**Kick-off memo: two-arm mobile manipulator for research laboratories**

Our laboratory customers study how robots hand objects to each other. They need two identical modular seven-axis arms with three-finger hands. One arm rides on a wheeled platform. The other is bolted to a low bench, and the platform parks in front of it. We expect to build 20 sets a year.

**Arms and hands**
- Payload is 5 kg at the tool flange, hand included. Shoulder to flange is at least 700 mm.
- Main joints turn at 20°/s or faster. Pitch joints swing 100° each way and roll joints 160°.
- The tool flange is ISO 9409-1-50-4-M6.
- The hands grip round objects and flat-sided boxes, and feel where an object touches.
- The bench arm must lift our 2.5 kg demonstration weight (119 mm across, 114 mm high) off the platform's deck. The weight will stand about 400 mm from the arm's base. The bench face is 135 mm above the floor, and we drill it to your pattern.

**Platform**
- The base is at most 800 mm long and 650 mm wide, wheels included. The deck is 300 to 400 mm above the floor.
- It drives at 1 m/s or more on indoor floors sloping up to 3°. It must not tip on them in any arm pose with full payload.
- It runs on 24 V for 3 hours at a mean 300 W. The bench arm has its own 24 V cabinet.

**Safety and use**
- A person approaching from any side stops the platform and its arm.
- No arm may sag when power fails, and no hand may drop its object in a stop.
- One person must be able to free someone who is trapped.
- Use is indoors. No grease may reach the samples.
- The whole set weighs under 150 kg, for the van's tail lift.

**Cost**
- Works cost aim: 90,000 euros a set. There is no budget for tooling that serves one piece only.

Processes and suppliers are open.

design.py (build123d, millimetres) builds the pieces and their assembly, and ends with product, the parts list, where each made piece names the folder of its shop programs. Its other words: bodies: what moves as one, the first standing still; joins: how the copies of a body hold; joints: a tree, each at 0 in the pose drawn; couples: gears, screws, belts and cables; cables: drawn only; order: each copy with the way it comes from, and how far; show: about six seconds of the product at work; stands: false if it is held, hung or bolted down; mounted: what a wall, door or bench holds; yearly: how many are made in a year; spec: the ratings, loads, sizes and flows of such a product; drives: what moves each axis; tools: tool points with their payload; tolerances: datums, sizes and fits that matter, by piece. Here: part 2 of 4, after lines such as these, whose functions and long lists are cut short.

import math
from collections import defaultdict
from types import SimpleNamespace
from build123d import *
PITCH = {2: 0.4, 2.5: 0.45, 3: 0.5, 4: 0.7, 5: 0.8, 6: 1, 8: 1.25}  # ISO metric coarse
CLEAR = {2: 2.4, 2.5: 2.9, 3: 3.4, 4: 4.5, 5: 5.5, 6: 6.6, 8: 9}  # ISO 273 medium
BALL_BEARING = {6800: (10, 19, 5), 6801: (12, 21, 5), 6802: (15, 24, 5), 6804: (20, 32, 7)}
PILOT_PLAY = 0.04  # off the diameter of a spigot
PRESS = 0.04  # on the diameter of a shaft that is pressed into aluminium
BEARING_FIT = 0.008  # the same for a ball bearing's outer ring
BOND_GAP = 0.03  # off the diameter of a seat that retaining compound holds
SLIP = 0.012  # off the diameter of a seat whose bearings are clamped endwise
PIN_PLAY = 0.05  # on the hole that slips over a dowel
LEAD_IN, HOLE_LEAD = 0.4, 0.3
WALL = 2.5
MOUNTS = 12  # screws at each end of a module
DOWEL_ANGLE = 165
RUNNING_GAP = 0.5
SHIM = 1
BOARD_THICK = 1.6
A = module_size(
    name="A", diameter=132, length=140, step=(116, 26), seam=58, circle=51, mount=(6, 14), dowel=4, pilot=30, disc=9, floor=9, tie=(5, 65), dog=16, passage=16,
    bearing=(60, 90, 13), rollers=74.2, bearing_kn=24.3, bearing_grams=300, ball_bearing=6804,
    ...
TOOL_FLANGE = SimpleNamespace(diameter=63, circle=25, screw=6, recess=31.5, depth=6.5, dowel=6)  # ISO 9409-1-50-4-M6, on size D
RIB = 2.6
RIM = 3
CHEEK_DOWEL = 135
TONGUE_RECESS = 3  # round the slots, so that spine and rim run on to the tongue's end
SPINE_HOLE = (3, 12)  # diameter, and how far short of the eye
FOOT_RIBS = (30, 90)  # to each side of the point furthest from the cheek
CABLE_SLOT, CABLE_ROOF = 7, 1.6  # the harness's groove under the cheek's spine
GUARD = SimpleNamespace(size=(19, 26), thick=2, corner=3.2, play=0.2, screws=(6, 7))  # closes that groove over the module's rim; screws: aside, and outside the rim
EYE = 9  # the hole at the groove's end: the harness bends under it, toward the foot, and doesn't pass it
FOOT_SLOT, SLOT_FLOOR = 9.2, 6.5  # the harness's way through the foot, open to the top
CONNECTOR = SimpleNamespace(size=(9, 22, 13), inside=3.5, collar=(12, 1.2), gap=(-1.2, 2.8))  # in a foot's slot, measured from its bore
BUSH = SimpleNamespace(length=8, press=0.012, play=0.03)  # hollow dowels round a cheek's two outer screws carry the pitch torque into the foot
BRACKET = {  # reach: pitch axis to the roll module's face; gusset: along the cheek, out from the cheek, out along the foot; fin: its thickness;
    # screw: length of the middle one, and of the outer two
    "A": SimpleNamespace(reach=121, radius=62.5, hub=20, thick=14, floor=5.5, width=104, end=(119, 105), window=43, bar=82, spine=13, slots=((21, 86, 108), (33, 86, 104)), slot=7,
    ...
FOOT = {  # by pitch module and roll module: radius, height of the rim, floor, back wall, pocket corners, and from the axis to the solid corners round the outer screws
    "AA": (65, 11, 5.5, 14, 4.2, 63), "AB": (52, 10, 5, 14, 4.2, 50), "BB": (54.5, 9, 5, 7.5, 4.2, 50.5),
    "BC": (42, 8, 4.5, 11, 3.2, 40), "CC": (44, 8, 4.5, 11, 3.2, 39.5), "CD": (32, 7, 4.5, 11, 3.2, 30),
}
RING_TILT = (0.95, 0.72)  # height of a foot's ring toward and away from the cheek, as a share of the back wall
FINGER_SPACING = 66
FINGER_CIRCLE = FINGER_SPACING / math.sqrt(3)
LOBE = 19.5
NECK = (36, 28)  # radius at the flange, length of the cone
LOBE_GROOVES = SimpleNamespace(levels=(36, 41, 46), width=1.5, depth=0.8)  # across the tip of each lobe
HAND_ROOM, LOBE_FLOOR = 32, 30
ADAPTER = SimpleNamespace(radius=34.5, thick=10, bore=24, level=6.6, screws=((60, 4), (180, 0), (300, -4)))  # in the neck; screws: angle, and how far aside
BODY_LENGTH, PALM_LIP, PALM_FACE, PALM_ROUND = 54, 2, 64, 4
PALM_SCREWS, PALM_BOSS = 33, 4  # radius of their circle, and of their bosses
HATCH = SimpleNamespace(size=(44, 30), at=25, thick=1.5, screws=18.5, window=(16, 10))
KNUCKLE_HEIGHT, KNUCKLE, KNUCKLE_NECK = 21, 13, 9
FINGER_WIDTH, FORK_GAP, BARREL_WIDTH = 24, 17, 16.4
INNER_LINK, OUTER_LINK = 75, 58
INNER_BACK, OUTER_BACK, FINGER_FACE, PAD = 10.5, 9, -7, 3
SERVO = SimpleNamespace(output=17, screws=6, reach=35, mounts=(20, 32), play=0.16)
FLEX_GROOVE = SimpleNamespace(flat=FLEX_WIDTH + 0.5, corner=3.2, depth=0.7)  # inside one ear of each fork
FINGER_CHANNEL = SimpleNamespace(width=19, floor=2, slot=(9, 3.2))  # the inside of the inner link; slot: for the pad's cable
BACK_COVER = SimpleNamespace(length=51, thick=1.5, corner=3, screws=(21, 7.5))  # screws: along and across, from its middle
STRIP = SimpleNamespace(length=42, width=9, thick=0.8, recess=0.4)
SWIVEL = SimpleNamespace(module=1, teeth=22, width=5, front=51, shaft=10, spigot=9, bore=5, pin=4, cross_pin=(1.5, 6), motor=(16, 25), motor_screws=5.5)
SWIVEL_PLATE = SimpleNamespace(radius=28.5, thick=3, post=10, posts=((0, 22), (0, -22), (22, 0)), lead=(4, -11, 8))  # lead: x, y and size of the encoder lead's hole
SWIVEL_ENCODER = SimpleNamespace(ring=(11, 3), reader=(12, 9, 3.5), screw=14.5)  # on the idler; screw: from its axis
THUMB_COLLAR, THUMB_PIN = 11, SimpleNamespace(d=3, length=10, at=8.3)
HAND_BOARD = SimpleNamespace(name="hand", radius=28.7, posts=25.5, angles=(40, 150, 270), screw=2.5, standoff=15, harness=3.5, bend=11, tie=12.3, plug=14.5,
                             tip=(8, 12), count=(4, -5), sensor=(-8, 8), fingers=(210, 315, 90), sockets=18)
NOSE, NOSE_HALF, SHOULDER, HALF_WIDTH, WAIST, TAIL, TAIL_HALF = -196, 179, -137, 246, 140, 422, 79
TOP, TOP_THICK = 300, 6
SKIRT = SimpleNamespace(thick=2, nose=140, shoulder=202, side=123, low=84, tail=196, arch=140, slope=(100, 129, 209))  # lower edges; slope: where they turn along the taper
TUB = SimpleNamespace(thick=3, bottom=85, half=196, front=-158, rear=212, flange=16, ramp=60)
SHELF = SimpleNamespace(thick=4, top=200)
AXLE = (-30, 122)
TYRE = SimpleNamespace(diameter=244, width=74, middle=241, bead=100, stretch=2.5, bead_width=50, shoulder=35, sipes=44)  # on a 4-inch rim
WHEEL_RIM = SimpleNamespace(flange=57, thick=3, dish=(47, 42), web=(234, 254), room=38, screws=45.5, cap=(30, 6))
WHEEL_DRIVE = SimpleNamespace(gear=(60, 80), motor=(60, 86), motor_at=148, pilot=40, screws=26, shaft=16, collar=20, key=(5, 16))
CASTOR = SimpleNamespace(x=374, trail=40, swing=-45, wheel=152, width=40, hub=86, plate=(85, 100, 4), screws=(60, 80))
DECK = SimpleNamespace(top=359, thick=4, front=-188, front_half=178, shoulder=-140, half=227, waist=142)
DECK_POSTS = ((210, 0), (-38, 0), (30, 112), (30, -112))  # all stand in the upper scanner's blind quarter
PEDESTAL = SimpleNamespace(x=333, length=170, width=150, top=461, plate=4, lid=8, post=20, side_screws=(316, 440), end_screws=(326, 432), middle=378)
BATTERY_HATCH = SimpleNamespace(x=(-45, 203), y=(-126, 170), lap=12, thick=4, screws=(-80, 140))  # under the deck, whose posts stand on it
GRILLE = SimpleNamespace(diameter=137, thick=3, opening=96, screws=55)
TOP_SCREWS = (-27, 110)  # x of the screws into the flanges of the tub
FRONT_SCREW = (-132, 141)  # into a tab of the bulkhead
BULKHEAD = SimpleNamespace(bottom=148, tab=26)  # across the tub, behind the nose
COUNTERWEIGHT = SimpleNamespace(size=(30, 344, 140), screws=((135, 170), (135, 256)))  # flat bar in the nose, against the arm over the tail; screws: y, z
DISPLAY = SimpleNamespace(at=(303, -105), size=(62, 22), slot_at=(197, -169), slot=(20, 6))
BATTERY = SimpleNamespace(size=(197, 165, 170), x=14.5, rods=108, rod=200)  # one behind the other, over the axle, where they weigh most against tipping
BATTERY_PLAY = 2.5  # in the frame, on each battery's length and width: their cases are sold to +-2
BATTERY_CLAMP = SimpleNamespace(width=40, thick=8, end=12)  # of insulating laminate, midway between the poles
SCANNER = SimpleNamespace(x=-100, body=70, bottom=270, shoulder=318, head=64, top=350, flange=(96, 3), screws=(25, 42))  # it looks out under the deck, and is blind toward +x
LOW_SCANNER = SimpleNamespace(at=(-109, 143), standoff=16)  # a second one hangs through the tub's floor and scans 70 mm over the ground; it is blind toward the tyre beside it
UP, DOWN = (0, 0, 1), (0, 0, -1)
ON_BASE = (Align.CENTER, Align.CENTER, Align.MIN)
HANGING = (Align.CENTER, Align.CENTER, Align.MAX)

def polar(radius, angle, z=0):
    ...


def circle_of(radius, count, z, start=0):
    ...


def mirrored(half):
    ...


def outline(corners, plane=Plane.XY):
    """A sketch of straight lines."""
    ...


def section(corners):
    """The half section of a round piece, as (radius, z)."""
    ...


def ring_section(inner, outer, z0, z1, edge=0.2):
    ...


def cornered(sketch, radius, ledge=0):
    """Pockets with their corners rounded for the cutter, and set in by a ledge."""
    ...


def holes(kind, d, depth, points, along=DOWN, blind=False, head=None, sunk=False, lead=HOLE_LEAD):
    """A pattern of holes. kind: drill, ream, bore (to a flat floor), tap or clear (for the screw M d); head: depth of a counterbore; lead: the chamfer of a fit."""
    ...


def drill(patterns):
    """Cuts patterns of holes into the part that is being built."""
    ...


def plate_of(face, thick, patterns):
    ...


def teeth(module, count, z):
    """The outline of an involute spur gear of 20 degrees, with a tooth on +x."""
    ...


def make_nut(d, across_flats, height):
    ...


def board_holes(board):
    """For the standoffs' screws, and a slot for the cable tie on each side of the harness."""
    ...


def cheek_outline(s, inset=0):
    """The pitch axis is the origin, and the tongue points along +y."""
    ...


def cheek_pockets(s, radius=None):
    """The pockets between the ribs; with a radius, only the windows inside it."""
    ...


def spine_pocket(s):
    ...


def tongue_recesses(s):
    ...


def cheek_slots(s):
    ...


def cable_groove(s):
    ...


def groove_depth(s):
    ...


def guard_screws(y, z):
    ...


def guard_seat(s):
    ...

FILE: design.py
def cheek_cone(s):
    """The ribs slope from the ring down to the rim: (radius, z) at both ends."""
    b = BRACKET[s.name]
    return (s.pilot + RIB - 0.5, b.hub), (b.radius - RIM, b.thick)


def cheek_mounts(s):
    """The harness takes the place of the screw under the spine."""
    return circle_of(s.circle, MOUNTS, BRACKET[s.name].floor, 90)[1:]


def cheek_holes(s):
    b, d = BRACKET[s.name], s.mount[0]
    return [holes("clear", d, b.floor, cheek_mounts(s)), holes("ream", s.dowel + PIN_PLAY, b.floor, [polar(s.circle, 90 + CHEEK_DOWEL)], UP),
            holes("clear", d, b.thick, [(x, y, b.thick) for x, y in b.screws], head=d), holes("drill", EYE, b.thick, [(0, b.eye, b.thick)]),
            holes("drill", SPINE_HOLE[0], CABLE_ROOF, [(0, b.eye - SPINE_HOLE[1], groove_depth(s) + CABLE_ROOF)]),
            holes("bore", b.bush + BUSH.play, BUSH.length / 2 + 0.3, [(x, y, 0) for x, y in b.screws[::2]], UP, blind=True),
            holes("tap", 2, 4.6, guard_screws(s.radius, GUARD.thick + GUARD.play), UP, blind=True)]


def pilot_lead_in(s):
    """At z = 0 of a bore that goes over a module's pilot."""
    Cone(s.pilot + LEAD_IN, s.pilot, LEAD_IN, align=ON_BASE, mode=Mode.SUBTRACT)


def gusset_line(s):
    """The sloping edge of a cheek's gussets, from its top to its root, as (y, z)."""
    b = BRACKET[s.name]
    return (b.reach - b.back - 1.5, -b.gusset[1]), (b.reach - b.back - b.gusset[0], 0)


def make_cheek(s):
    """z = 0 bears on the pitch module; the ribs open outward, and two gussets bear on the foot."""
    b, (ring, rim) = BRACKET[s.name], cheek_cone(s)
    with BuildPart() as cheek:
        extrude(cheek_outline(s), amount=b.thick, dir=UP)
        revolve(section([(0, b.thick), rim, ring, (0, b.hub)]), Axis.Z)
        for pockets, floor in ((cheek_pockets(s), b.floor), (spine_pocket(s), groove_depth(s) + CABLE_ROOF), (tongue_recesses(s), b.thick - TONGUE_RECESS)):
            with BuildSketch(Plane.XY.offset(floor)):
                add(pockets)
            extrude(amount=b.hub, mode=Mode.SUBTRACT)
        with BuildSketch():
            Circle(s.pilot)
            if b.window:
                add(cheek_pockets(s, b.window))
            add(cheek_slots(s))
        extrude(amount=b.hub, mode=Mode.SUBTRACT)
        pilot_lead_in(s)
        extrude(cable_groove(s), amount=groove_depth(s), mode=Mode.SUBTRACT)
        extrude(guard_seat(s), amount=GUARD.thick + GUARD.play, mode=Mode.SUBTRACT)
        top, root = gusset_line(s)
        for x in (-b.width / 2, b.width / 2 - b.fin):
            extrude(outline([root, top, (b.reach - b.back, top[1]), (b.reach - b.back, 0)], Plane.YZ.offset(x)), amount=b.fin, dir=(1, 0, 0))
        drill(cheek_holes(s))
    return cheek.part


def foot_size(pitch, roll):
    """A foot lies on the roll module at z = 0, with its back wall toward the cheek at +y."""
    b = BRACKET[pitch.name]
    f = SimpleNamespace(**dict(zip(("radius", "rim", "floor", "wall", "corner", "solid"), FOOT[pitch.name + roll.name])))
    f.face, f.height, f.half, f.ring = pitch.length / 2, b.back, b.width / 2, roll.pilot + RIB
    f.inside = f.radius - RIM - f.corner - 1
    f.slope = (f.face - b.gusset[1], f.height), (f.face - b.gusset[2], f.rim)
    f.ring_height = lambda y: f.height * (sum(RING_TILT) + (RING_TILT[0] - RING_TILT[1]) * y / f.ring) / 2
    f.ribs = [(angle, f.ring_height(polar(f.ring, angle)[1]) - 1) for side in (1, -1) for angle in (-90 + side * rib for rib in FOOT_RIBS)]
    f.cable = b.reach - b.eye
    f.facet = (f.radius + 0.5, 0), ((f.half + f.face) / math.sqrt(2), b.reach - b.end[1])  # under each back corner, along its diagonal
    return f


def foot_holes(pitch, roll):
    f, b, d = foot_size(pitch, roll), BRACKET[pitch.name], pitch.mount[0]
    back, inward = [(x, f.face, b.reach - y) for x, y in b.screws], (0, -1, 0)
    middle, outer = (length - b.thick + d + 1.5 * PITCH[d] for length in b.screw)
    return [holes("clear", roll.mount[0], f.floor, circle_of(roll.circle, MOUNTS, 0, 15), UP), holes("ream", roll.dowel + PIN_PLAY, f.floor, [(0, -roll.circle, 0)], UP),
            holes("tap", d, outer, back[::2], inward, blind=True), holes("tap", d, max(f.wall + 3, middle), back[1:2], inward, blind=True),
            holes("bore", b.bush, BUSH.length / 2, back[::2], inward, blind=True)]


def foot_outline(pitch, roll):
    f = foot_size(pitch, roll)
    with BuildSketch() as plan:
        Circle(f.radius)
        Rectangle(2 * f.half, f.face, align=(Align.CENTER, Align.MIN))
        if f.radius > f.half:
            fillet([v for v in plan.vertices() if 1 < v.Y < f.face - 1], 9)
    return plan.sketch


def foot_pockets(pitch, roll):
    f = foot_size(pitch, roll)
    with BuildSketch() as pockets:
        Circle(f.radius - RIM)
        Rectangle(2 * (f.half - RIM), f.face, align=(Align.CENTER, Align.MIN))
        with Locations((0, f.face - f.wall)):
            Rectangle(4 * f.radius, f.face, align=(Align.CENTER, Align.MIN), mode=Mode.SUBTRACT)
        with PolarLocations(f.solid, 2, 45, 180):
            Rectangle(f.radius, 4 * f.radius, align=(Align.MIN, Align.CENTER), mode=Mode.SUBTRACT)
        Circle(f.ring, mode=Mode.SUBTRACT)
        for angle, _ in f.ribs:
            with Locations(Rot(0, 0, angle)):
                Rectangle(2 * f.radius, RIB, align=(Align.MIN, Align.CENTER), mode=Mode.SUBTRACT)
    return cornered(pockets.sketch, f.corner)


def make_foot(pitch, roll):
    f = foot_size(pitch, roll)
    with BuildPart() as foot:
        extrude(foot_outline(pitch, roll), amount=f.height, dir=UP)
        Hole(roll.pilot)
        pilot_lead_in(roll)
        extrude(Pos(0, 0, f.floor) * foot_pockets(pitch, roll), amount=f.height, mode=Mode.SUBTRACT)
        for angle in (45, 135):
            diagonal = Plane((0, 0, 0), x_dir=polar(1, angle), z_dir=polar(1, angle - 90))
            extrude(outline([*f.facet, (f.facet[1][0] + 1, f.facet[1][1]), (f.facet[1][0] + 1, 0)], diagonal), amount=2 * f.radius, both=True, mode=Mode.SUBTRACT)
        with BuildPart(mode=Mode.SUBTRACT):  # the side walls slope down to the rim
            extrude(outline([*f.slope, (-f.radius - 1, f.rim), (-f.radius - 1, f.height)], Plane.YZ), amount=f.radius + 1, both=True)
            Cylinder(f.inside, 3 * f.height, mode=Mode.SUBTRACT)
        with BuildPart(mode=Mode.SUBTRACT):  # the ring tilts away from the cheek
            near, far = f.ring + 1, -f.radius
            extrude(outline([(near, f.ring_height(near)), (far, f.ring_height(far)), (far, f.height + 1), (near, f.height + 1)], Plane.YZ), amount=f.radius, both=True)
            Cylinder(f.inside + 0.3, 3 * f.height, mode=Mode.INTERSECT)
        for angle, height in f.ribs:
            along = Plane((0, 0, 0), x_dir=polar(1, angle), z_dir=polar(1, angle - 90))
            extrude(outline([(f.ring, height), (f.inside - 0.5, f.rim), (f.radius, f.rim), (f.radius, f.height), (f.ring, f.height)], along), amount=f.corner + RIB, both=True, mode=Mode.SUBTRACT)
        with Locations((0, 0, f.cable - SLOT_FLOOR)):  # the harness crosses ring and back wall here
            Box(FOOT_SLOT, f.face, f.height, align=(Align.CENTER, Align.MIN, Align.MIN), mode=Mode.SUBTRACT)
        drill(foot_holes(pitch, roll))
    return foot.part


def make_hollow_dowel(s):
    with BuildPart() as bush:
        revolve(ring_section(CLEAR[s.mount[0]] / 2, (BRACKET[s.name].bush + BUSH.press) / 2, 0, BUSH.length, 0.3), Axis.Z)
    return bush.part


def make_harness_connector():
    """Its latch lies on top, where a finger reaches it. Its clip springs against the slot's sides, and its two collars straddle the foot's ring and take the harness's pull."""
    # plug, socket and clip are drawn mated, as one
    with BuildPart() as connector:
        with Locations((0, -CONNECTOR.inside, -SLOT_FLOOR)):
            Box(*CONNECTOR.size, align=(Align.CENTER, Align.MIN, Align.MIN))
        for y, way in zip(CONNECTOR.gap, (Align.MAX, Align.MIN)):
            with Locations((0, y, -SLOT_FLOOR)):
                Box(*CONNECTOR.collar, 1.5 * SLOT_FLOOR, align=(Align.CENTER, way, Align.MIN))
        with Locations((0, 0, -SLOT_FLOOR)):
            Box(FOOT_SLOT + PRESS, RIB - 0.6, 1.5 * SLOT_FLOOR, align=(Align.CENTER, Align.MIN, Align.MIN))
    return connector.part


# ------------------------------------------------------------------ hand
FINGER_ANGLES = (0, 120, 240)  # the thumb, then the two that swivel
BOSS_ANGLES = (60, 180, 300)
HAND_FLAT = FINGER_CIRCLE / 2 + LOBE
HAND_CORNER, PALM_PLAY = 5.2, 0.1
PALM_BACK = BODY_LENGTH - PALM_LIP
SWIVEL_GEARS = [(-FINGER_CIRCLE / 2, FINGER_SPACING * (1 / 2 - k / 3)) for k in range(4)]  # finger, motor, idler, finger
SWIVEL_PLATE_FRONT = PALM_BACK - SWIVEL_PLATE.post
SWIVEL_PLATE_BACK = SWIVEL_PLATE_FRONT - SWIVEL_PLATE.thick
IDLER_PIN = (16, 6.4)  # long, deep in the palm
SWIVEL_MOTOR_ANGLE = math.degrees(math.atan2(SWIVEL_GEARS[1][1], SWIVEL_GEARS[1][0]))
ROOT_SEAT = KNUCKLE_HEIGHT - KNUCKLE - 1 - SHIM  # the knuckle's floor, which takes the root shaft
ROOT_SCREWS = SHIM + ROOT_SEAT / 2  # two countersunk screws, across knuckle and shaft, set the finger's direction
ROOT_PHASE = 90 / SWIVEL.teeth  # a quarter of a tooth between a root gear's screws and its teeth lets one piece serve both fingers


def three_lobes(radius):
    with BuildSketch() as sketch:
        RegularPolygon(FINGER_CIRCLE, 3)
        offset(amount=radius)
    return sketch.sketch


def hand_room(lobes, play=0):
    """The inside of the body, round or three-lobed, clear of the bosses for the palm's screws."""
    with BuildSketch() as sketch:
        if lobes:
            add(three_lobes(LOBE - WALL - play))
        else:
            Circle(HAND_ROOM)
        for angle in BOSS_ANGLES:
            with Locations(polar(PALM_SCREWS + 5, angle)):
                SlotCenterToCenter(10, 2 * (PALM_BOSS + play), rotation=angle, mode=Mode.SUBTRACT)
    return cornered(sketch.sketch, HAND_CORNER)


def adapter_section():
    spigot, outside, back = TOOL_FLANGE.recess / 2 - PILOT_PLAY / 2, ADAPTER.radius - PILOT_PLAY / 2, 0.5 - TOOL_FLANGE.depth
    return [(ADAPTER.bore / 2, back, 0.5), (spigot, back, LEAD_IN), (spigot, 0), (outside, 0, LEAD_IN), (outside, ADAPTER.thick, 0.6), (ADAPTER.bore / 2, ADAPTER.thick, 1)]


def adapter_screws(radius):
    """Their points and ways. They are unevenly spaced, so that the hand goes on one way only."""
    return [([tuple(Vector(polar(radius, angle, ADAPTER.level)) + Vector(polar(aside, angle + 90)))], polar(-1, angle)) for angle, aside in ADAPTER.screws]


def adapter_holes():
    flange = TOOL_FLANGE
    return [holes("clear", flange.screw, ADAPTER.thick, circle_of(flange.circle, 4, ADAPTER.thick, 45), head=flange.screw + 0.2),
            holes("ream", flange.dowel + PIN_PLAY, ADAPTER.thick, [(flange.circle, 0, 0)], UP), *(holes("tap", 3, 7, *screw, blind=True) for screw in adapter_screws(ADAPTER.radius))]


def make_hand_adapter():
    """Stays on the tool flange; the closed hand slips over it."""
    with BuildPart() as adapter:
        revolve(section(adapter_section()), Axis.Z)
        drill(adapter_holes())
    return adapter.part


LOBE_GROOVE_FLOOR = round(FINGER_CIRCLE + LOBE - LOBE_GROOVES.depth, 1)


def hand_body_section():
    outside, bore, wide = FINGER_CIRCLE + LOBE + 0.5, PALM_SCREWS - PALM_BOSS - 1, LOBE_GROOVES.width
    grooves = [corner for z in LOBE_GROOVES.levels for corner in ((outside, z), (LOBE_GROOVE_FLOOR, z), (LOBE_GROOVE_FLOOR, z + wide), (outside, z + wide))]
    return [(ADAPTER.radius, 0, LEAD_IN), (NECK[0], 0), (outside, NECK[1]), *grooves, (outside, BODY_LENGTH), (bore, BODY_LENGTH), (bore, ADAPTER.thick), (ADAPTER.radius, ADAPTER.thick)]


def hand_body_holes():
    return [holes("tap", 3, 7, [polar(PALM_SCREWS, angle, BODY_LENGTH) for angle in BOSS_ANGLES], blind=True),
            holes("tap", 2.5, 5.5, [(-HAND_FLAT, y, HATCH.at) for y in (-HATCH.screws, HATCH.screws)], (1, 0, 0), blind=True),
            *(holes("clear", 3, HAND_FLAT - ADAPTER.radius + 1, *screw, sunk=True) for screw in adapter_screws(HAND_FLAT))]


def service_opening():
    """Under the oval cover."""
    with BuildSketch(Plane.YZ.offset(-HAND_FLAT)) as sketch:
        with Locations((0, HATCH.at - 1)):
            SlotOverall(*HATCH.window)
    return sketch.sketch


def make_hand_body():
    with BuildPart() as body:
        revolve(section(hand_body_section()), Axis.Z)
        extrude(three_lobes(LOBE), amount=BODY_LENGTH + 1, both=True, mode=Mode.INTERSECT)
        for lobes, floor in ((False, ADAPTER.thick), (True, LOBE_FLOOR)):
            with BuildSketch(Plane.XY.offset(floor)):
                add(hand_room(lobes))
            extrude(amount=BODY_LENGTH, mode=Mode.SUBTRACT)
        extrude(service_opening(), amount=HAND_FLAT - HAND_ROOM + 2 * PALM_BOSS, mode=Mode.SUBTRACT)
        drill(hand_body_holes())
    return body.part


def make_hand_cover():
    with BuildPart() as cover:
        with BuildSketch():
            Ellipse(HATCH.size[0] / 2, HATCH.size[1] / 2)
            with Locations((-HATCH.screws, 0), (HATCH.screws, 0)):
                Circle(CLEAR[2.5] / 2, mode=Mode.SUBTRACT)
        extrude(amount=HATCH.thick)
    return cover.part


def palm_holes():
    thick, (_, race, width) = PALM_FACE - PALM_BACK, BALL_BEARING[6800]
    roots = lambda z: [polar(FINGER_CIRCLE, angle, z) for angle in FINGER_ANGLES[1:]]
    return [holes("clear", 3, PALM_FACE - BODY_LENGTH, [polar(PALM_SCREWS, angle, PALM_FACE) for angle in BOSS_ANGLES], head=3.2),
            holes("drill", race - 3, thick, roots(PALM_FACE)), holes("bore", race - BEARING_FIT, width, roots(PALM_FACE), blind=True),
            holes("bore", race - BEARING_FIT, width, roots(PALM_BACK), UP, blind=True), holes("ream", SWIVEL.shaft, thick, [(FINGER_CIRCLE, 0, PALM_BACK)], UP),
            holes("ream", THUMB_PIN.d, THUMB_PIN.length / 2, [(FINGER_CIRCLE + THUMB_PIN.at, 0, PALM_BACK)], UP, blind=True), holes("ream", SWIVEL.pin, IDLER_PIN[1], [(*SWIVEL_GEARS[2], PALM_BACK)], UP, blind=True),
            holes("tap", 2.5, 7, [(x, y, PALM_BACK) for x, y in SWIVEL_PLATE.posts], UP, blind=True)]


def make_palm():
    with BuildPart() as palm:
        with BuildSketch(Plane.XY.offset(BODY_LENGTH)):
            add(three_lobes(LOBE))
        extrude(amount=PALM_FACE - BODY_LENGTH)
        fillet(palm.edges().group_by(Axis.Z)[-1], PALM_ROUND)
        with BuildSketch(Plane.XY.offset(PALM_BACK)):
            add(hand_room(True, PALM_PLAY))
        extrude(amount=PALM_LIP)
        drill(palm_holes())
    return palm.part


def root_shaft_section(rim, fit):
    """A finger root's hollow shaft, with its gear's core or the thumb's collar; rim: their radius; fit: what is added to its seat in the palm or the bearings."""
    seat, spigot, back = (SWIVEL.shaft + fit) / 2, (SWIVEL.spigot - SLIP) / 2, SWIVEL.front - SWIVEL.width
    shoulder, top = SWIVEL.shaft / 2 + 1.3, PALM_FACE + SHIM + ROOT_SEAT - 0.2
    return [(SWIVEL.bore / 2, back, 0.4), (rim, back), (rim, SWIVEL.front), (shoulder, SWIVEL.front), (shoulder, PALM_BACK), (seat, PALM_BACK), (seat, PALM_FACE), (spigot, PALM_FACE + SHIM - 0.1),
            (spigot, top, LEAD_IN), (SWIVEL.bore / 2, top, 0.4)]


def root_shaft_holes(phase=0):
    return [holes("tap", 2, SWIVEL.spigot, [polar(SWIVEL.spigot / 2, 90 - phase, PALM_FACE + ROOT_SCREWS)], polar(-1, 90 - phase))]


def make_root_gear():
    with BuildPart() as gear:
        extrude(teeth(SWIVEL.module, SWIVEL.teeth, SWIVEL.front - SWIVEL.width), amount=SWIVEL.width, dir=UP)
        Hole(SWIVEL.shaft / 2, 2 * PALM_FACE)
        revolve(section(root_shaft_section(SWIVEL.shaft / 2 + 2, -SLIP)), Axis.Z)
        drill(root_shaft_holes(ROOT_PHASE))
    return gear.part


def thumb_post_holes():
    return [*root_shaft_holes(), holes("ream", THUMB_PIN.d + PIN_PLAY, SWIVEL.width, [(THUMB_PIN.at, 0, SWIVEL.front - SWIVEL.width)], UP, lead=0)]


def make_thumb_post():
    with BuildPart() as post:
        revolve(section(root_shaft_section(THUMB_COLLAR, PRESS)), Axis.Z)
        drill(thumb_post_holes())
    return post.part


SWIVEL_HUB, CROSS_PIN_AT = 3.4, SWIVEL.front - SWIVEL.width - 1.2


def swivel_gear_section(rim, bore):
    back, hub = SWIVEL.front - SWIVEL.width, SWIVEL_HUB
    return [(bore / 2, SWIVEL_PLATE_FRONT + 0.4, 0.3), (hub, SWIVEL_PLATE_FRONT + 0.4, 0.3), (hub, back), (rim, back), (rim, SWIVEL.front), (hub, SWIVEL.front), (hub, PALM_BACK - RUNNING_GAP),
            (bore / 2, PALM_BACK - RUNNING_GAP, 0.3)]


def cross_pin_holes(radius, z):
    return [holes("ream", SWIVEL.cross_pin[0], 2 * radius, [(0, radius, z)], (0, -1, 0), lead=0)]


def make_swivel_gear(bore, pinned=False):
    with BuildPart() as gear:
        extrude(teeth(SWIVEL.module, SWIVEL.teeth, SWIVEL.front - SWIVEL.width), amount=SWIVEL.width, dir=UP)
        Hole(SWIVEL.shaft / 2, 2 * PALM_FACE)
        revolve(section(swivel_gear_section(SWIVEL.shaft / 2 + 2, bore)), Axis.Z)
        if pinned:
            drill(cross_pin_holes(SWIVEL_HUB + 0.1, CROSS_PIN_AT))
    return gear.part


IDLER_BORE = SWIVEL.pin + PIN_PLAY


def swivel_reader_screw(z):
    return (SWIVEL_GEARS[2][0] + SWIVEL_ENCODER.screw, SWIVEL_GEARS[2][1], z)


def swivel_plate_holes():
    top, thick, (x, y) = SWIVEL_PLATE.thick, SWIVEL_PLATE.thick, SWIVEL_GEARS[1]
    posts = [polar(HAND_BOARD.posts, SWIVEL_MOTOR_ANGLE + angle, top) for angle in HAND_BOARD.angles]
    return [holes("clear", 2.5, thick, [(*p, top) for p in SWIVEL_PLATE.posts]), holes("tap", 2.5, thick, [*posts, swivel_reader_screw(top)]), holes("ream", 6, thick, [(x, y, 0)], UP),
            holes("clear", 2, thick, [(x, y + side * SWIVEL.motor_screws, top) for side in (1, -1)]), holes("drill", SWIVEL_PLATE.lead[2], thick, [(*SWIVEL_PLATE.lead[:2], top)])]


def make_swivel_plate():
    with BuildPart() as plate:
        Cylinder(SWIVEL_PLATE.radius, SWIVEL_PLATE.thick, align=ON_BASE)
        drill(swivel_plate_holes())
    return plate.part


def make_swivel_encoder_ring():
    (outside, width), face = SWIVEL_ENCODER.ring, SWIVEL.front - SWIVEL.width
    with BuildPart() as ring:
        revolve(ring_section(SWIVEL_HUB + BOND_GAP / 2, outside / 2, face - width, face), Axis.Z)
    return ring.part


def make_swivel_encoder_reader():
    """About the idler's axis; z = 0 lies on the swivel plate."""
    with BuildPart() as reader:
        with Locations((SWIVEL_ENCODER.ring[0] / 2 + 0.3, 0, 0)):
            Box(*SWIVEL_ENCODER.reader, align=(Align.MIN, Align.CENTER, Align.MIN))
        drill([holes("clear", 2.5, SWIVEL_ENCODER.reader[2], [(SWIVEL_ENCODER.screw, 0, 0)], UP)])
    return reader.part


def make_hand_board():
    """Notched for the swivel motor: controller, CAN with its terminator, one bridge, and a fused socket for each finger."""
    with BuildPart() as bare:
        with BuildSketch():
            Circle(HAND_BOARD.radius)
            with Locations((math.hypot(*SWIVEL_GEARS[1]) + SWIVEL.motor[0] / 2, 0)):
                SlotCenterToCenter(SWIVEL.motor[0], SWIVEL.motor[0] + 2, mode=Mode.SUBTRACT)
            add(board_holes(HAND_BOARD), mode=Mode.SUBTRACT)
        extrude(amount=BOARD_THICK)
    return bare.part


def make_swivel_motor_case():
    with BuildPart() as case:
        Cylinder(SWIVEL.motor[0] / 2, SWIVEL.motor[1], align=HANGING)
        Cylinder(3 - PILOT_PLAY / 2, 2, align=ON_BASE)
        drill([holes("drill", SWIVEL.pin + 0.1, 8, [(0, 0, 2)]), *swivel_motor_holes()])
    return case.part


def swivel_motor_holes():
    return [holes("tap", 2, 4, [(0, side * SWIVEL.motor_screws, 0) for side in (1, -1)], blind=True)]


def make_swivel_motor_shaft():
    shaft, top = (SWIVEL.pin - BOND_GAP) / 2, PALM_BACK - SWIVEL_PLATE_BACK - 0.8
    with BuildPart() as output:
        revolve(section([(0, -5.5), (shaft, -5.5), (shaft, top, 0.3), (0, top)]), Axis.Z)
        drill(cross_pin_holes(SWIVEL.pin, CROSS_PIN_AT - SWIVEL_PLATE_BACK))
    return output.part


def fork_holes(z=0):
    """Countersunk screws seat without play, and so carry the servo's torque."""
    ear = (FINGER_WIDTH - FORK_GAP) / 2
    return [holes("clear", 2, ear, [(x, side * FINGER_WIDTH / 2, z) for x in (-SERVO.screws, SERVO.screws)], (0, -side, 0), sunk=True) for side in (1, -1)]


def root_screw_holes():
    return [holes("clear", 2, (FINGER_WIDTH - SWIVEL.spigot) / 2 + 0.5, [(0, side * FINGER_WIDTH / 2, ROOT_SCREWS)], (0, -side, 0), sunk=True) for side in (1, -1)]


def knuckle_holes():
    return [*fork_holes(KNUCKLE_HEIGHT), *root_screw_holes(), holes("ream", SWIVEL.spigot, ROOT_SEAT, [(0, 0, SHIM)], UP)]


def flex_groove():
    """The flat cable lies on its level floor, under the ear's face, on its way to the servo's output, and so never wraps a joint or lies in the grasp."""
    g = FLEX_GROOVE
    with BuildSketch() as groove:
        RectangleRounded(g.flat + 2 * g.corner, FORK_GAP / 2 + g.depth, g.corner, align=(Align.CENTER, Align.MIN))
    return groove.sketch


def knuckle_outline():
    with BuildSketch(Plane.XZ) as side:
        with Locations((0, KNUCKLE_HEIGHT)):
            Circle(KNUCKLE)
        with Locations((0, SHIM)):
            Rectangle(2 * KNUCKLE_NECK, KNUCKLE_HEIGHT - SHIM, align=(Align.CENTER, Align.MIN))
        fillet([v for v in side.vertices() if SHIM + 1 < v.Y < KNUCKLE_HEIGHT - 1], 5.2)
    return side.sketch


def make_knuckle():
    """A finger's root fork: z = 0 is the palm, the back of the finger is +x, and the joint's axis runs along y."""
    with BuildPart() as knuckle:
        extrude(knuckle_outline(), amount=FINGER_WIDTH / 2, both=True)
        with Locations((0, 0, SHIM + ROOT_SEAT)):
            Box(3 * KNUCKLE, FORK_GAP, 3 * KNUCKLE, align=ON_BASE, mode=Mode.SUBTRACT)
        extrude(Pos(0, 0, SHIM + ROOT_SEAT) * flex_groove(), amount=3 * KNUCKLE, dir=UP, mode=Mode.SUBTRACT)
        drill(knuckle_holes())
    return knuckle.part


BACK_SEAT, LINK_FLOOR = INNER_BACK - BACK_COVER.thick, FINGER_FACE + FINGER_CHANNEL.floor
BACK_SCREWS = [(along * BACK_COVER.screws[0], across * BACK_COVER.screws[1]) for along in (-1, 1) for across in (-1, 1)]
FORK_DEPTH = KNUCKLE + 3
STRIP_AT = (BACK_SEAT + FINGER_FACE) / 2, INNER_LINK / 2
SHOULDER_AT = KNUCKLE + 1  # the inner link's ends, from each joint's axis


def pod_screws(x, levels):
    """They pass on each side of the motor."""
    return [(x, side * BACK_COVER.screws[1], z) for z in levels for side in (1, -1)]


def inner_link_holes():
    return [holes("clear", 2, FINGER_CHANNEL.floor, pod_screws(FINGER_FACE, [*SERVO.mounts, *(INNER_LINK - z for z in SERVO.mounts)]), (1, 0, 0), sunk=True)]


def inner_link_outline():
    ends = SHOULDER_AT, INNER_LINK - SHOULDER_AT
    return outline([(FINGER_FACE, ends[0], 1), (BACK_SEAT, ends[0]), (BACK_SEAT, ends[1]), (FINGER_FACE, ends[1], 1)], Plane.XZ)


def side_recess():
    """For a side cover."""
    with BuildSketch(Plane.XZ) as sketch:
        with Locations(STRIP_AT):
            SlotOverall(STRIP.length + STRIP.recess, STRIP.width + STRIP.recess, rotation=90)
    return sketch.sketch


def finger_channel():
    """It runs out at both ends of the link."""
    with BuildSketch(Plane.YZ.offset(LINK_FLOOR)) as sketch:
        with Locations((0, INNER_LINK / 2)):
            RectangleRounded(FINGER_CHANNEL.width, INNER_LINK, 5.2)
    return sketch.sketch


def pad_slot():
    with BuildSketch(Plane.YZ.offset(FINGER_FACE)) as sketch:
        with Locations((0, INNER_LINK / 2)):
            SlotOverall(*FINGER_CHANNEL.slot)
    return sketch.sketch


def make_inner_link():
    """A channel along z, open to the back; a servo's pod is screwed to its floor at each end."""
    with BuildPart() as link:
        extrude(inner_link_outline(), amount=FINGER_WIDTH / 2, both=True)
        extrude(finger_channel(), amount=BACK_SEAT - LINK_FLOOR, mode=Mode.SUBTRACT)
        for side in (1, -1):
            extrude(Pos(0, side * FINGER_WIDTH / 2, 0) * side_recess(), amount=STRIP.thick, both=True, mode=Mode.SUBTRACT)
        extrude(pad_slot(), amount=FINGER_CHANNEL.floor, mode=Mode.SUBTRACT)
        drill(inner_link_holes())
    return link.part


FINGER_TIP = 6  # radius
TIP_CENTRE = (FINGER_FACE + FINGER_TIP, OUTER_LINK - FINGER_TIP)


def outer_link_outline():
    """The back curves in toward the tip."""
    with BuildSketch(Plane.XZ) as side:
        with BuildLine():
            Polyline((OUTER_BACK, FORK_DEPTH + 3), (OUTER_BACK, 0), (FINGER_FACE, 0), (FINGER_FACE, TIP_CENTRE[1]))
            tip = CenterArc(TIP_CENTRE, FINGER_TIP, 180, -167)
            TangentArc((OUTER_BACK, FORK_DEPTH + 3), tip @ 1, tangent=(0, 1))
        make_face()
        Circle(KNUCKLE)
        fillet([v for v in side.vertices() if 1 < v.Y < KNUCKLE], 5.2)
    return side.sketch


def fork_slot():
    with BuildSketch(Plane.YZ) as slot:
        with Locations((0, FORK_DEPTH)):
            RectangleRounded(FORK_GAP, FORK_DEPTH + KNUCKLE + 4, 3.2, align=(Align.CENTER, Align.MAX))
    return slot.sketch


def make_outer_link():
    """From its fork at the origin along z to the fingertip."""
    with BuildPart() as link:
        extrude(outer_link_outline(), amount=FINGER_WIDTH / 2, both=True)
        extrude(fork_slot(), amount=KNUCKLE, both=True, mode=Mode.SUBTRACT)
        extrude(Pos(0, 0, FORK_DEPTH) * flex_groove(), amount=3 * KNUCKLE, dir=DOWN, mode=Mode.SUBTRACT)
        drill(fork_holes())
    return link.part


def back_cover_face():
    half, side = BACK_COVER.length / 2, FINGER_WIDTH / 2
    return outline([(x, y, BACK_COVER.corner) for x, y in ((-half, -side), (half, -side), (half, side), (-half, side))])


def back_cover_holes():
    return [holes("clear", 2, BACK_COVER.thick, [(*p, BACK_COVER.thick) for p in BACK_SCREWS], sunk=True)]


def make_finger_back_cover():
    return plate_of(back_cover_face(), BACK_COVER.thick, back_cover_holes())


def make_finger_side_cover():
    with BuildPart() as strip:
        with BuildSketch():
            SlotOverall(STRIP.length, STRIP.width)
        extrude(amount=STRIP.thick)
    return strip.part


def servo_case_holes():
    return [holes("tap", 2, 4.8, pod_screws(LINK_FLOOR, SERVO.mounts), (1, 0, 0), blind=True),
            holes("tap", 2, 4.2, pod_screws(BACK_SEAT, [INNER_LINK / 2 - BACK_COVER.screws[0]]), (-1, 0, 0), blind=True)]


def servo_outline():
    with BuildSketch(Plane.XZ) as side:
        Circle(KNUCKLE)
        with Locations((LINK_FLOOR, 0)):
            Rectangle(BACK_SEAT - LINK_FLOOR, SERVO.reach, align=(Align.MIN, Align.MIN))
        Circle(SERVO.output / 2 + 0.05, mode=Mode.SUBTRACT)
    return side.sketch


def make_servo_case():
    """The joint's axis runs along y, and the pod along z."""
    with BuildPart() as case:
        extrude(servo_outline(), amount=BARREL_WIDTH / 2, both=True)
        with Locations((LINK_FLOOR, 0, SHOULDER_AT)):
            Box(BACK_SEAT - LINK_FLOOR, FINGER_CHANNEL.width - SERVO.play, SERVO.reach - SHOULDER_AT, align=(Align.MIN, Align.CENTER, Align.MIN))
        drill(servo_case_holes())
    return case.part


def servo_output_holes():
    return [holes("tap", 2, 5.5, [(x, 0, side * FORK_GAP / 2) for x in (-SERVO.screws, SERVO.screws)], (0, 0, -side), blind=True) for side in (1, -1)]


FLEX_MOUTH = SimpleNamespace(high=3, deep=1)  # in the middle of each face of a servo's output, for the flat cable


def make_servo_output():
    half = (FORK_GAP - SERVO.play) / 2
    with BuildPart() as output:
        revolve(section(mirrored([(0, half), (SERVO.output / 2 - 0.2, half), (SERVO.output / 2, half - 0.2)])), Axis.Z)
        with Locations((0, 0, half), (0, 0, -half)):
            Box(FLEX_GROOVE.flat, FLEX_MOUTH.high, 2 * FLEX_MOUTH.deep, mode=Mode.SUBTRACT)
        drill(servo_output_holes())
    return output.part


PAD_START = FORK_DEPTH + 1


def make_tactile_pad(length, crown):
    """Rubber over a sensor board, on the finger's face; the fingertip's is crowned."""
    with BuildPart() as pad:
        with BuildSketch(Plane.XZ):
            with BuildLine():
                Polyline((-PAD, 1.5), (-PAD + 1.5, 0), (0, 0), (0, length), (-PAD + 1.5, length), (-PAD, length - 1.5))
                ThreePointArc((-PAD, length - 1.5), (-PAD - crown, length / 2), (-PAD, 1.5))
            make_face()
        extrude(amount=FINGER_WIDTH / 2 - 1.5, both=True)
    return pad.part


# ------------------------------------------------------------------ folded sheet
def panel(face, parent=None, edge=None, angle=0):
    """A flat of a folded piece. It hangs to the left of an edge of its parent, which is its own x axis, and is folded up by angle."""
    return SimpleNamespace(face=face, parent=parent, edge=edge, angle=angle)


def edge_frame(flat):
    start, end = (Vector(p) for p in flat.edge)
    return Plane(start, x_dir=end - start, z_dir=UP).location, (end - start).length


def folded(panels, thick):
    """Folds panels together; the inside radius of every bend is one thickness."""
    frames = [Location()]
    with BuildPart() as sheet:
        extrude(panels[0].face, amount=thick, dir=UP)
        for flat in panels[1:]:
            edge, length = edge_frame(flat)
            edge, axis = frames[flat.parent] * edge, 2 * thick if flat.angle > 0 else -thick
            frames.append(edge * Pos(0, 0, axis) * Rot(flat.angle, 0, 0) * Pos(0, 0, -axis))
            bend = outline([(0, 0), (length, 0), (length, thick), (0, thick)], Plane.XZ).face()
            add(edge * Solid.revolve(bend, abs(flat.angle), Axis((0, 0, axis), (flat.angle, 0, 0))))
            add(frames[-1] * Solid.extrude(flat.face.face(), (0, 0, thick)))
    return sheet.part


def pierced(corners, circles=(), rounding=0):
    """A flat outline with round holes (x, y, diameter)."""
    with BuildSketch() as sketch:
        add(outline(corners))
        if rounding:
            fillet(sketch.vertices(), rounding)
        for x, y, d in circles:
            with Locations((x, y)):
                Circle(d / 2, mode=Mode.SUBTRACT)
    return sketch.sketch


def both_sides(points):
    return [(x, side * y) for x, y in points for side in (-1, 1)]


# ------------------------------------------------------------------ platform
EAVE = TOP - TOP_THICK
FLOOR = TUB.bottom + TUB.thick
NOSE_ANGLE = math.degrees(math.atan2(SHOULDER - NOSE, HALF_WIDTH - NOSE_HALF))
TAPER_ANGLE = math.degrees(math.atan2(HALF_WIDTH - TAIL_HALF, TAIL - WAIST))
PLAN = mirrored([(NOSE, NOSE_HALF), (SHOULDER, HALF_WIDTH), (WAIST, HALF_WIDTH), (TAIL, TAIL_HALF)])
POST_INSET = PEDESTAL.plate + PEDESTAL.post / 2
PEDESTAL_POSTS = both_sides([(PEDESTAL.x + way * (PEDESTAL.length / 2 - POST_INSET), PEDESTAL.width / 2 - POST_INSET) for way in (-1, 1)])
CASTOR_SCREWS = both_sides([(CASTOR.x + way * CASTOR.screws[0] / 2, CASTOR.screws[1] / 2) for way in (-1, 1)])
UNITS = {  # the boxes of the electrics, in the bays beside the batteries: size, where the middle of their base stands, and their turn
    "Computer": ((80, 170, 150), (106, -147, FLOOR), 90), "Power distributor": ((66, 70, 48), (155, 150, FLOOR), 90),
    "Safety relay": ((45, 36, 80), (34, 142, FLOOR), 0), "Logic converter": ((45, 36, 50), (81, 142, FLOOR), 0),
    "Amplifier": ((70, 90, 24), (-108, TUB.half - TUB.thick, 210), 0),
}

ON_FLOOR = [name for name, (_, at, _) in UNITS.items() if at[2] == FLOOR]
UNIT_EAR, UNIT_SCREW = (14, 3), 3
BATTERY_RODS = both_sides([(BATTERY.x, BATTERY.rods)])
WELD_NUT = {  # DIN 929: across flats, whole height, the hole in the sheet, and the height of the collar that stands in it
    5: SimpleNamespace(flats=10, height=4, hole=7, collar=0.7), 6: SimpleNamespace(flats=11, height=5, hole=8, collar=0.75),
}
WELD_NUT_PLAY = 0.1  # off the collar's diameter
THICK_WASHER = (8.4, 21, 4)  # DIN 7349
BATTERY_WASHER = (6.4, 12, 1.6)  # ISO 7089
SCANNER_AT = {  # the scanners' frames
    "upper": Pos(SCANNER.x, 0, 0), "lower": Pos(*LOW_SCANNER.at, FLOOR + LOW_SCANNER.standoff + TOP + SCANNER.flange[1]) * Rot(0, 0, 90) * Rot(180, 0, 0),
}
TAIL_LEVEL, TAIL_THREAD = 245, 19
TAIL_SOCKETS = {"Key switch": (-32, (24, 6, 30)), "Data socket": (0, (24, 3, 22)), "Charging socket": (32, (26, 3, 25))}  # y; collar, height, depth
SUPPLY_SOCKET = SimpleNamespace(thread=23, collar=30, height=1.5, depth=10.5)  # M23 connector, under each arm
STOP_BUTTON, STOP_BODY = 22, (40, 11, 47)  # on the pedestal's far side, and on its rear
RELEASE_BUTTONS, RELEASE_BODY = (-42, 42), (24, 3, 30)  # they free the arm's brakes and the wheels'; one on each side of the far stop button
PANEL_NUT = 4  # high
CABLE_HOLE = 30


def make_weld_nut(d):
    """As welded, with its projections melted flat: z = 0 lies on the sheet."""
    n = WELD_NUT[d]
    with BuildPart() as nut:
        add(make_nut(d, n.flats, n.height - n.collar))
        with BuildSketch():
            Circle((n.hole - WELD_NUT_PLAY) / 2)
            Circle(d / 2, mode=Mode.SUBTRACT)
        extrude(amount=-n.collar)
    return nut.part


def unit_screws(name):
    size, at, turn = UNITS[name]
    return [tuple(Vector(at) + Vector(polar(side * (size[1] + UNIT_EAR[0]) / 2, 90 + turn)))[:2] for side in (-1, 1)]


def scanner_screws(which, z):
    return [(*tuple((SCANNER_AT[which] * Pos(way * SCANNER.screws[0], y)).position)[:2], z) for way in (-1, 1) for y in (-SCANNER.screws[1], SCANNER.screws[1])]


def setback(angle, length):
    return length * math.tan(math.radians(angle / 2))


def taper_inside(y):
    """The x at which the skirt's inner face passes this half width."""
    return WAIST + (HALF_WIDTH - y) / math.tan(math.radians(TAPER_ANGLE)) - SKIRT.thick / math.sin(math.radians(TAPER_ANGLE))


def wing(x, hand, bottom, angle, corners):
    """A skirt's flat that hangs on an upright bend at x; corners: (out from the bend, height)."""
    ends = [(x, EAVE), (x, bottom)][::hand]
    return panel(outline([(hand * (ends[0][1] - z), out) for out, z in corners]), 0, ends, angle)


def nose_skirt_panels():
    half = NOSE_HALF - setback(NOSE_ANGLE, 2 * SKIRT.thick)
    length = math.dist(*PLAN[:2]) - setback(NOSE_ANGLE, 2 * SKIRT.thick) - setback(90 - NOSE_ANGLE, SKIRT.thick)
    corners = [(0, EAVE), (0, SKIRT.nose), (10, SKIRT.nose), (length, SKIRT.shoulder), (length, EAVE)]
    return [panel(outline([(-half, SKIRT.nose), (half, SKIRT.nose), (half, EAVE), (-half, EAVE)])), *(wing(hand * half, hand, SKIRT.nose, NOSE_ANGLE, corners) for hand in (1, -1))]


def make_nose_skirt():
    return folded(nose_skirt_panels(), SKIRT.thick)


def side_skirt_panels(hand):
    front, bend = SHOULDER + setback(90 - NOSE_ANGLE, SKIRT.thick), WAIST - setback(TAPER_ANGLE, 2 * SKIRT.thick)
    with BuildSketch() as side:
        add(outline([(hand * x, z) for x, z in ((front, SKIRT.side), (bend, SKIRT.side), (bend, EAVE), (front, EAVE))]))
        with Locations((hand * AXLE[0], AXLE[1])):
            Circle(SKIRT.arch, mode=Mode.SUBTRACT)
    low, high, tail = SKIRT.slope
    corners = [(0, EAVE), (0, SKIRT.side), (10, SKIRT.side), (low, SKIRT.low), (high, SKIRT.low), (tail, SKIRT.tail), (tail, EAVE)]
    return [panel(side.sketch), wing(hand * bend, hand, SKIRT.side, TAPER_ANGLE, corners)]


def make_side_skirt(hand):
    return folded(side_skirt_panels(hand), SKIRT.thick)


def tail_skirt_panels():
    """Its wings meet the side skirts in a seam, where their lower edges end their rise."""
    corner = setback(90 - TAPER_ANGLE, 2 * SKIRT.thick)
    half, length = TAIL_HALF - corner, math.dist(*PLAN[2:4]) - setback(TAPER_ANGLE, 2 * SKIRT.thick) - SKIRT.slope[2] - corner
    corners = [(0, EAVE), (0, SKIRT.tail), (length, SKIRT.tail), (length, EAVE)]
    back = pierced([(-half, SKIRT.tail), (half, SKIRT.tail), (half, EAVE), (-half, EAVE)], [(y, TAIL_LEVEL, TAIL_THREAD + 0.3) for y, _ in TAIL_SOCKETS.values()])
    return [panel(back), *(wing(hand * half, hand, SKIRT.tail, 90 - TAPER_ANGLE, corners) for hand in (1, -1))]


def make_tail_skirt():
    return folded(tail_skirt_panels(), SKIRT.thick)


def drive_screws():
    return [(AXLE[0] + x, AXLE[1] + z) for x, z, _ in circle_of(WHEEL_DRIVE.screws, 4, 0, 45)]


def tub_panels():
    """Floor, front ramp, and two sides with a flange for the top plate; z = 0 is the floor's underside."""
    bend = 2 * TUB.thick
    half, foot, length = TUB.half - bend, TUB.bottom + bend, TUB.rear - TUB.front
    height, rear = EAVE - bend - foot, taper_inside(TUB.half) - 0.1
    front = NOSE + (TUB.half - NOSE_HALF) * math.tan(math.radians(NOSE_ANGLE)) + SKIRT.thick / math.cos(math.radians(NOSE_ANGLE)) + 0.1
    ramp = (TUB.front - NOSE - SKIRT.thick - 0.1 - bend * math.sin(math.radians(TUB.ramp))) / math.cos(math.radians(TUB.ramp))
    wide = NOSE_HALF - 3
    floor = pierced(mirrored([(TUB.front, half), (TUB.rear, half)]), [(*LOW_SCANNER.at, SCANNER.head + 2), *((x, y, CLEAR[6]) for x, y in BATTERY_RODS)])
    panels = [panel(floor), panel(outline([(0, 0), (2 * wide, 0), (2 * wide, ramp), (0, ramp)]), 0, ((TUB.front, -wide), (TUB.front, wide)), TUB.ramp)]
    for hand in (1, -1):
        ends = [(TUB.front, hand * half), (TUB.rear, hand * half)][::hand]
        along = lambda x: hand * (x - ends[0][0])
        corners = [(TUB.front, 0), (TUB.rear, 0), (TUB.rear, 2), (rear, 10), (rear, height), (front, height), (front, 22), (TUB.front, 2)]
        circles = [(*AXLE, WHEEL_DRIVE.pilot + 0.3), *((x, z, CLEAR[5]) for x, z in drive_screws())]
        panels.append(panel(pierced([(along(x), y) for x, y in corners], [(along(x), z - foot, d) for x, z, d in circles]), 0, ends, 90))
        top = sorted(along(x) for x in (front, rear))
        panels.append(panel(outline([(0, 0), (rear - front, 0), (rear - front, TUB.flange), (0, TUB.flange)]), len(panels) - 1, [(x, height) for x in top], 90))
    return panels


def amplifier_screws():
    size, (x, _, z), _ = UNITS["Amplifier"]
    return [(x, z + way * (size[1] + UNIT_EAR[0]) / 2) for way in (-1, 1)]


TOP_SCREW_HALF = TUB.half - 2 * TUB.thick - TUB.flange / 2
FLANGE_SCREWS = both_sides([(x, TOP_SCREW_HALF) for x in TOP_SCREWS])


def tub_holes():
    t = TUB.thick
    return [holes("tap", UNIT_SCREW, t, [(*p, 0) for name in ON_FLOOR for p in unit_screws(name)], UP), holes("tap", 4, t, scanner_screws("lower", 0), UP),
            holes("drill", WELD_NUT[5].hole, t, [(x, y, EAVE - TUB.bottom) for x, y in FLANGE_SCREWS]),
            *(holes("tap", UNIT_SCREW, t, [(x, side * TUB.half, z - TUB.bottom) for x, z in amplifier_screws()], (0, -side, 0)) for side in (-1, 1))]


def make_tub():
    with BuildPart() as tub:
        add(folded(tub_panels(), TUB.thick))
        drill(tub_holes())
    return tub.part


def counterweight_screws(x):
    return [(x, side * y, z) for y, z in COUNTERWEIGHT.screws for side in (-1, 1)]


def bulkhead_panels():
    """Its flat lies across the platform, with its front face at z = 0; two tabs fold back under the top plate."""
    half, top, tab = TUB.half - TUB.thick - 0.1, EAVE - 2 * TUB.thick, BULKHEAD.tab
    wall = pierced([(-half, BULKHEAD.bottom), (half, BULKHEAD.bottom), (half, top, 3), (-half, top, 3)], [(y, z, CLEAR[8]) for _, y, z in counterweight_screws(0)])
    screw = FRONT_SCREW[0] - TUB.front - TUB.thick
    flat = pierced([(0, 0), (tab, 0), (tab, screw + 10, 3), (0, screw + 10, 3)], [(tab / 2, screw, WELD_NUT[5].hole)])
    return [panel(wall), *(panel(flat, 0, ((y - tab / 2, top), (y + tab / 2, top)), 90) for y in (-FRONT_SCREW[1], FRONT_SCREW[1]))]


def make_front_bulkhead():
    return folded(bulkhead_panels(), TUB.thick)


def counterweight_holes():
    return [holes("tap", 8, 19, counterweight_screws(0), (-1, 0, 0), blind=True)]


def make_counterweight():
    """x = 0 bears on the bulkhead."""
    with BuildPart() as weight:
        with Locations((0, 0, BULKHEAD.bottom)):
            Box(*COUNTERWEIGHT.size, align=(Align.MAX, Align.CENTER, Align.MIN))
        drill(counterweight_holes())
    return weight.part


def tail_plate_panels():
    """The shelf that carries castor and pedestal, with the tub's rear wall folded down from it; z = 0 is its underside."""
    half, end = TUB.half - TUB.thick - 0.1, TAIL - SKIRT.thick - 0.1
    front, drop = TUB.rear + SHELF.thick, SHELF.top - 2 * SHELF.thick - FLOOR
    tail_half = half - (end - taper_inside(half) + 0.2) * math.tan(math.radians(TAPER_ANGLE))
    relief = [(end - SKIRT.thick, tail_half + SKIRT.thick * math.tan(math.radians(TAPER_ANGLE))), (end, tail_half - SKIRT.thick)]  # for the skirt's bend
    shelf = pierced(mirrored([(front, half), (taper_inside(half) - 0.2, half), *relief]), [(x, y, CLEAR[8]) for x, y in PEDESTAL_POSTS])
    wall = outline([(0, 0), (2 * half, 0), (2 * half, drop - 3), (2 * half - 3, drop), (3, drop), (0, drop - 3)])
    return [panel(shelf), panel(wall, 0, ((front, -half), (front, half)), -90)]


def tail_plate_holes():
    return [holes("drill", WELD_NUT[6].hole, SHELF.thick, [(*p, SHELF.thick) for p in CASTOR_SCREWS])]


def make_tail_plate():
    with BuildPart() as plate:
        add(folded(tail_plate_panels(), SHELF.thick))
        drill(tail_plate_holes())
    return plate.part


def hatch_corners(margin):
    (x0, x1), (y0, y1) = BATTERY_HATCH.x, BATTERY_HATCH.y
    return [(x0 - margin, y0 - margin), (x1 + margin, y0 - margin), (x1 + margin, y1 + margin), (x0 - margin, y1 + margin)]


HATCH_SCREWS = [(x, y) for x, _ in hatch_corners(BATTERY_HATCH.lap / 2)[:2] for y in BATTERY_HATCH.screws]


def top_plate_face():
    """The rear battery lifts straight out of the hatch; the front one is slid back to it. Fuses, relay, converter and computer lie beside them."""
    with BuildSketch() as face:
        add(pierced(PLAN, [*((x, y, CLEAR[8]) for x, y in PEDESTAL_POSTS), (PEDESTAL.x, 0, 2 * CABLE_HOLE)], 4))
        add(pierced(hatch_corners(0), rounding=4), mode=Mode.SUBTRACT)
        with Locations((SCANNER.x, 0)):
            RectangleRounded(SCANNER.body + 1, SCANNER.body + 1, 4, mode=Mode.SUBTRACT)
        with Locations(DISPLAY.at):
            RectangleRounded(*(side + 0.4 for side in DISPLAY.size), 1, rotation=TAPER_ANGLE, mode=Mode.SUBTRACT)
        with Locations(DISPLAY.slot_at):
            SlotOverall(*DISPLAY.slot, rotation=TAPER_ANGLE - 90, mode=Mode.SUBTRACT)
    return face.sketch


def top_screw_points():
    return FLANGE_SCREWS + both_sides([FRONT_SCREW])


def top_plate_holes():
    return [holes("clear", 5, TOP_THICK, [(x, y, TOP_THICK) for x, y in top_screw_points()], sunk=True), holes("tap", 4, TOP_THICK, [*((x, y, TOP_THICK) for x, y in HATCH_SCREWS), *scanner_screws("upper", TOP_THICK)])]


def make_top_plate():
    return plate_of(top_plate_face(), TOP_THICK, top_plate_holes())


def deck_face():
    rear = PEDESTAL.x - PEDESTAL.length / 2 - 1
    return pierced(mirrored([(DECK.front, DECK.front_half), (DECK.shoulder, DECK.half), (DECK.waist, DECK.half), (rear, PEDESTAL.width / 2)]), rounding=6)


def deck_holes():
    return [holes("clear", 5, DECK.thick, [(x, y, DECK.thick) for x, y in DECK_POSTS], sunk=True)]


def make_deck():
    return plate_of(deck_face(), DECK.thick, deck_holes())


SPACER_POST = 20  # diameter
DECK_POST, SHELF_SLEEVE = DECK.top - DECK.thick - TOP - BATTERY_HATCH.thick, EAVE - SHELF.top


def battery_hatch_face():
    """With a tongue for the deck's rear post."""
    with BuildSketch() as face:
        add(pierced(hatch_corners(BATTERY_HATCH.lap), [(x, y, CLEAR[4]) for x, y in HATCH_SCREWS], 6))
        with Locations(DECK_POSTS[0]):
            RectangleRounded(SPACER_POST + 4, 2 * SPACER_POST, 6)
    return face.sketch


def battery_hatch_holes():
    return [holes("clear", 5, BATTERY_HATCH.thick, [(x, y, 0) for x, y in DECK_POSTS], UP, sunk=True)]


def make_battery_hatch():
    return plate_of(battery_hatch_face(), BATTERY_HATCH.thick, battery_hatch_holes())


def post_section(length, bore=0):
    return [(bore / 2, 0), (SPACER_POST / 2, 0, 0.5), (SPACER_POST / 2, length, 0.5), (bore / 2, length)]


def post_holes(length):
    return [holes("tap", 5, 14, [(0, 0, length)], blind=True), holes("tap", 5, 14, [(0, 0, 0)], UP, blind=True)]


def make_post(length):
    with BuildPart() as post:
        revolve(section(post_section(length)), Axis.Z)
        drill(post_holes(length))
    return post.part


def make_shelf_sleeve():
    with BuildPart() as sleeve:
        revolve(section(post_section(SHELF_SLEEVE, CLEAR[8])), Axis.Z)
    return sleeve.part


PEDESTAL_HEIGHT = PEDESTAL.top - TOP
POST_HEIGHT = PEDESTAL_HEIGHT - PEDESTAL.lid
PEDESTAL_ENDS = ("end", "rear")


def pedestal_post_holes():
    half = PEDESTAL.post / 2
    ends = [holes("tap", 8, 13.9, [(0, 0, 0)], UP, blind=True), holes("tap", 5, 9.2, [(0, 0, POST_HEIGHT)], blind=True)]
    return ends + [holes("tap", 4, PEDESTAL.post, [(0, half, z - TOP) for z in PEDESTAL.side_screws], (0, -1, 0)), holes("tap", 4, PEDESTAL.post, [(half, 0, z - TOP) for z in PEDESTAL.end_screws], (-1, 0, 0))]


def make_pedestal_post():
    with BuildPart() as post:
        Box(PEDESTAL.post, PEDESTAL.post, POST_HEIGHT, align=ON_BASE)
        drill(pedestal_post_holes())
    return post.part


def pedestal_wall_face(kind):
    """kind: the speaker's side or the stop button's; or the front end or the rear, which stand between the sides."""
    half = PEDESTAL.width / 2 - PEDESTAL.plate if kind in PEDESTAL_ENDS else PEDESTAL.length / 2
    opening = {"speaker": GRILLE.opening, "stop": STOP_BUTTON + 0.3, "rear": STOP_BUTTON + 0.3}.get(kind)
    openings = [(0, opening)] * bool(opening) + [(x, TAIL_THREAD + 0.3) for x in RELEASE_BUTTONS if kind == "stop"]
    return pierced([(-half, 0), (half, 0), (half, PEDESTAL_HEIGHT), (-half, PEDESTAL_HEIGHT)], [(x, PEDESTAL.middle - TOP, d) for x, d in openings])


def speaker_screws(z):
    return [(x, PEDESTAL.middle - TOP + y, z) for x, y, _ in circle_of(GRILLE.screws, 4, 0, 45)]


def pedestal_wall_holes(kind):
    half, levels = (PEDESTAL.width / 2, PEDESTAL.end_screws) if kind in PEDESTAL_ENDS else (PEDESTAL.length / 2, PEDESTAL.side_screws)
    screws = holes("clear", 4, PEDESTAL.plate, [(way * (half - POST_INSET), z - TOP, PEDESTAL.plate) for way in (-1, 1) for z in levels], sunk=True)
    return [screws, holes("tap", 4, PEDESTAL.plate, speaker_screws(PEDESTAL.plate))] if kind == "speaker" else [screws]


def make_pedestal_wall(kind):
    return plate_of(pedestal_wall_face(kind), PEDESTAL.plate, pedestal_wall_holes(kind))


def pedestal_lid_face():
    return pierced(mirrored([(way * (PEDESTAL.length / 2 - PEDESTAL.plate - 0.2), PEDESTAL.width / 2 - PEDESTAL.plate - 0.2) for way in (-1, 1)]))


def pedestal_lid_holes():
    t = PEDESTAL.lid
    return [holes("clear", A.mount[0], t, circle_of(A.circle, MOUNTS, t)), holes("ream", A.dowel + PIN_PLAY, t, [polar(A.circle, DOWEL_ANGLE, t)]),
            holes("clear", 5, t, [(x - PEDESTAL.x, y, t) for x, y in PEDESTAL_POSTS], sunk=True), holes("bore", 2 * A.pilot, t, [(0, 0, t)])]


def make_pedestal_lid():
    return plate_of(pedestal_lid_face(), PEDESTAL.lid, pedestal_lid_holes())


BATTERY_AT = [Pos(BATTERY.x + way * BATTERY.size[1] / 2, 0, FLOOR) * Rot(0, 0, 90 * way) for way in (-1, 1)]


def battery_frame_face():
    """Lies on the tub's floor, and keeps the batteries from sliding. It is stitch-welded along its outer edge only."""
    length, width = 2 * BATTERY.size[1], BATTERY.size[0]
    with BuildSketch() as face:
        with Locations((BATTERY.x, 0)):
            RectangleRounded(length + 12, width + 12, 4)
            RectangleRounded(length + 2 * BATTERY_PLAY, width + BATTERY_PLAY, 3, mode=Mode.SUBTRACT)
    return face.sketch


def make_battery_frame():
    return plate_of(battery_frame_face(), TUB.thick, [])


def battery_clamp_holes():
    return [holes("clear", 6, BATTERY_CLAMP.thick, [(0, y, BATTERY_CLAMP.thick) for _, y in BATTERY_RODS])]


def make_battery_clamp():
    with BuildPart() as clamp:
        Box(BATTERY_CLAMP.width, 2 * (BATTERY.rods + BATTERY_CLAMP.end), BATTERY_CLAMP.thick, align=ON_BASE)
        drill(battery_clamp_holes())
    return clamp.part


# The wheel's pieces turn about z, which is the distance from the platform's middle.
BEAD_IN, BEAD_OUT = TYRE.middle - TYRE.bead_width / 2, TYRE.middle + TYRE.bead_width / 2
KEYWAY = 2.3  # DIN 6885, depth in the hub


def wheel_rim_section():
    face, bead, (back, web) = BEAD_OUT + WHEEL_RIM.thick, TYRE.bead / 2, WHEEL_RIM.web
    return [(WHEEL_RIM.room, BEAD_IN - 2, 0.3), (WHEEL_RIM.room + 2, BEAD_IN - 2, 0.3), (WHEEL_RIM.room + 2, BEAD_IN), (bead, BEAD_IN, 0.8), (bead, BEAD_OUT), (WHEEL_RIM.flange, BEAD_OUT, 0.8),
            (WHEEL_RIM.flange, face, 1), (WHEEL_RIM.dish[0], face, 1), (WHEEL_RIM.dish[1], web), (WHEEL_DRIVE.shaft / 2, web, LEAD_IN), (WHEEL_DRIVE.shaft / 2, back, LEAD_IN), (WHEEL_RIM.room, back)]


def wheel_rim_holes():
    return [holes("tap", 4, 9, circle_of(WHEEL_RIM.screws, 4, BEAD_IN, 45), UP, blind=True)]


def make_wheel_rim():
    with BuildPart() as rim:
        revolve(section(wheel_rim_section()), Axis.Z)
        with Locations((0, 0, WHEEL_RIM.web[0])):
            Box(WHEEL_DRIVE.shaft / 2 + KEYWAY, WHEEL_DRIVE.key[0], TYRE.width, align=(Align.MIN, Align.CENTER, Align.MIN), mode=Mode.SUBTRACT)
        drill(wheel_rim_holes())
    return rim.part


def rim_ring_face():
    with BuildSketch() as face:
        Circle(WHEEL_RIM.flange)
        Circle(WHEEL_RIM.room + 2.15, mode=Mode.SUBTRACT)
        with Locations(*circle_of(WHEEL_RIM.screws, 4, 0, 45)):
            Circle(CLEAR[4] / 2, mode=Mode.SUBTRACT)
    return face.sketch


def make_rim_ring():
    return plate_of(rim_ring_face(), WHEEL_RIM.thick, [])


def hub_cap_section():
    return [(0, 0), (WHEEL_RIM.cap[0] / 2, 0, 0.3), (WHEEL_RIM.cap[0] / 2, WHEEL_RIM.cap[1], 1), (0, WHEEL_RIM.cap[1])]


def hub_cap_holes():
    return [holes("clear", 6, WHEEL_RIM.cap[1], [(0, 0, WHEEL_RIM.cap[1])], sunk=True)]


def make_hub_cap():
    with BuildPart() as cap:
        revolve(section(hub_cap_section()), Axis.Z)
        drill(hub_cap_holes())
    return cap.part


WEIGHT_CONE = 6
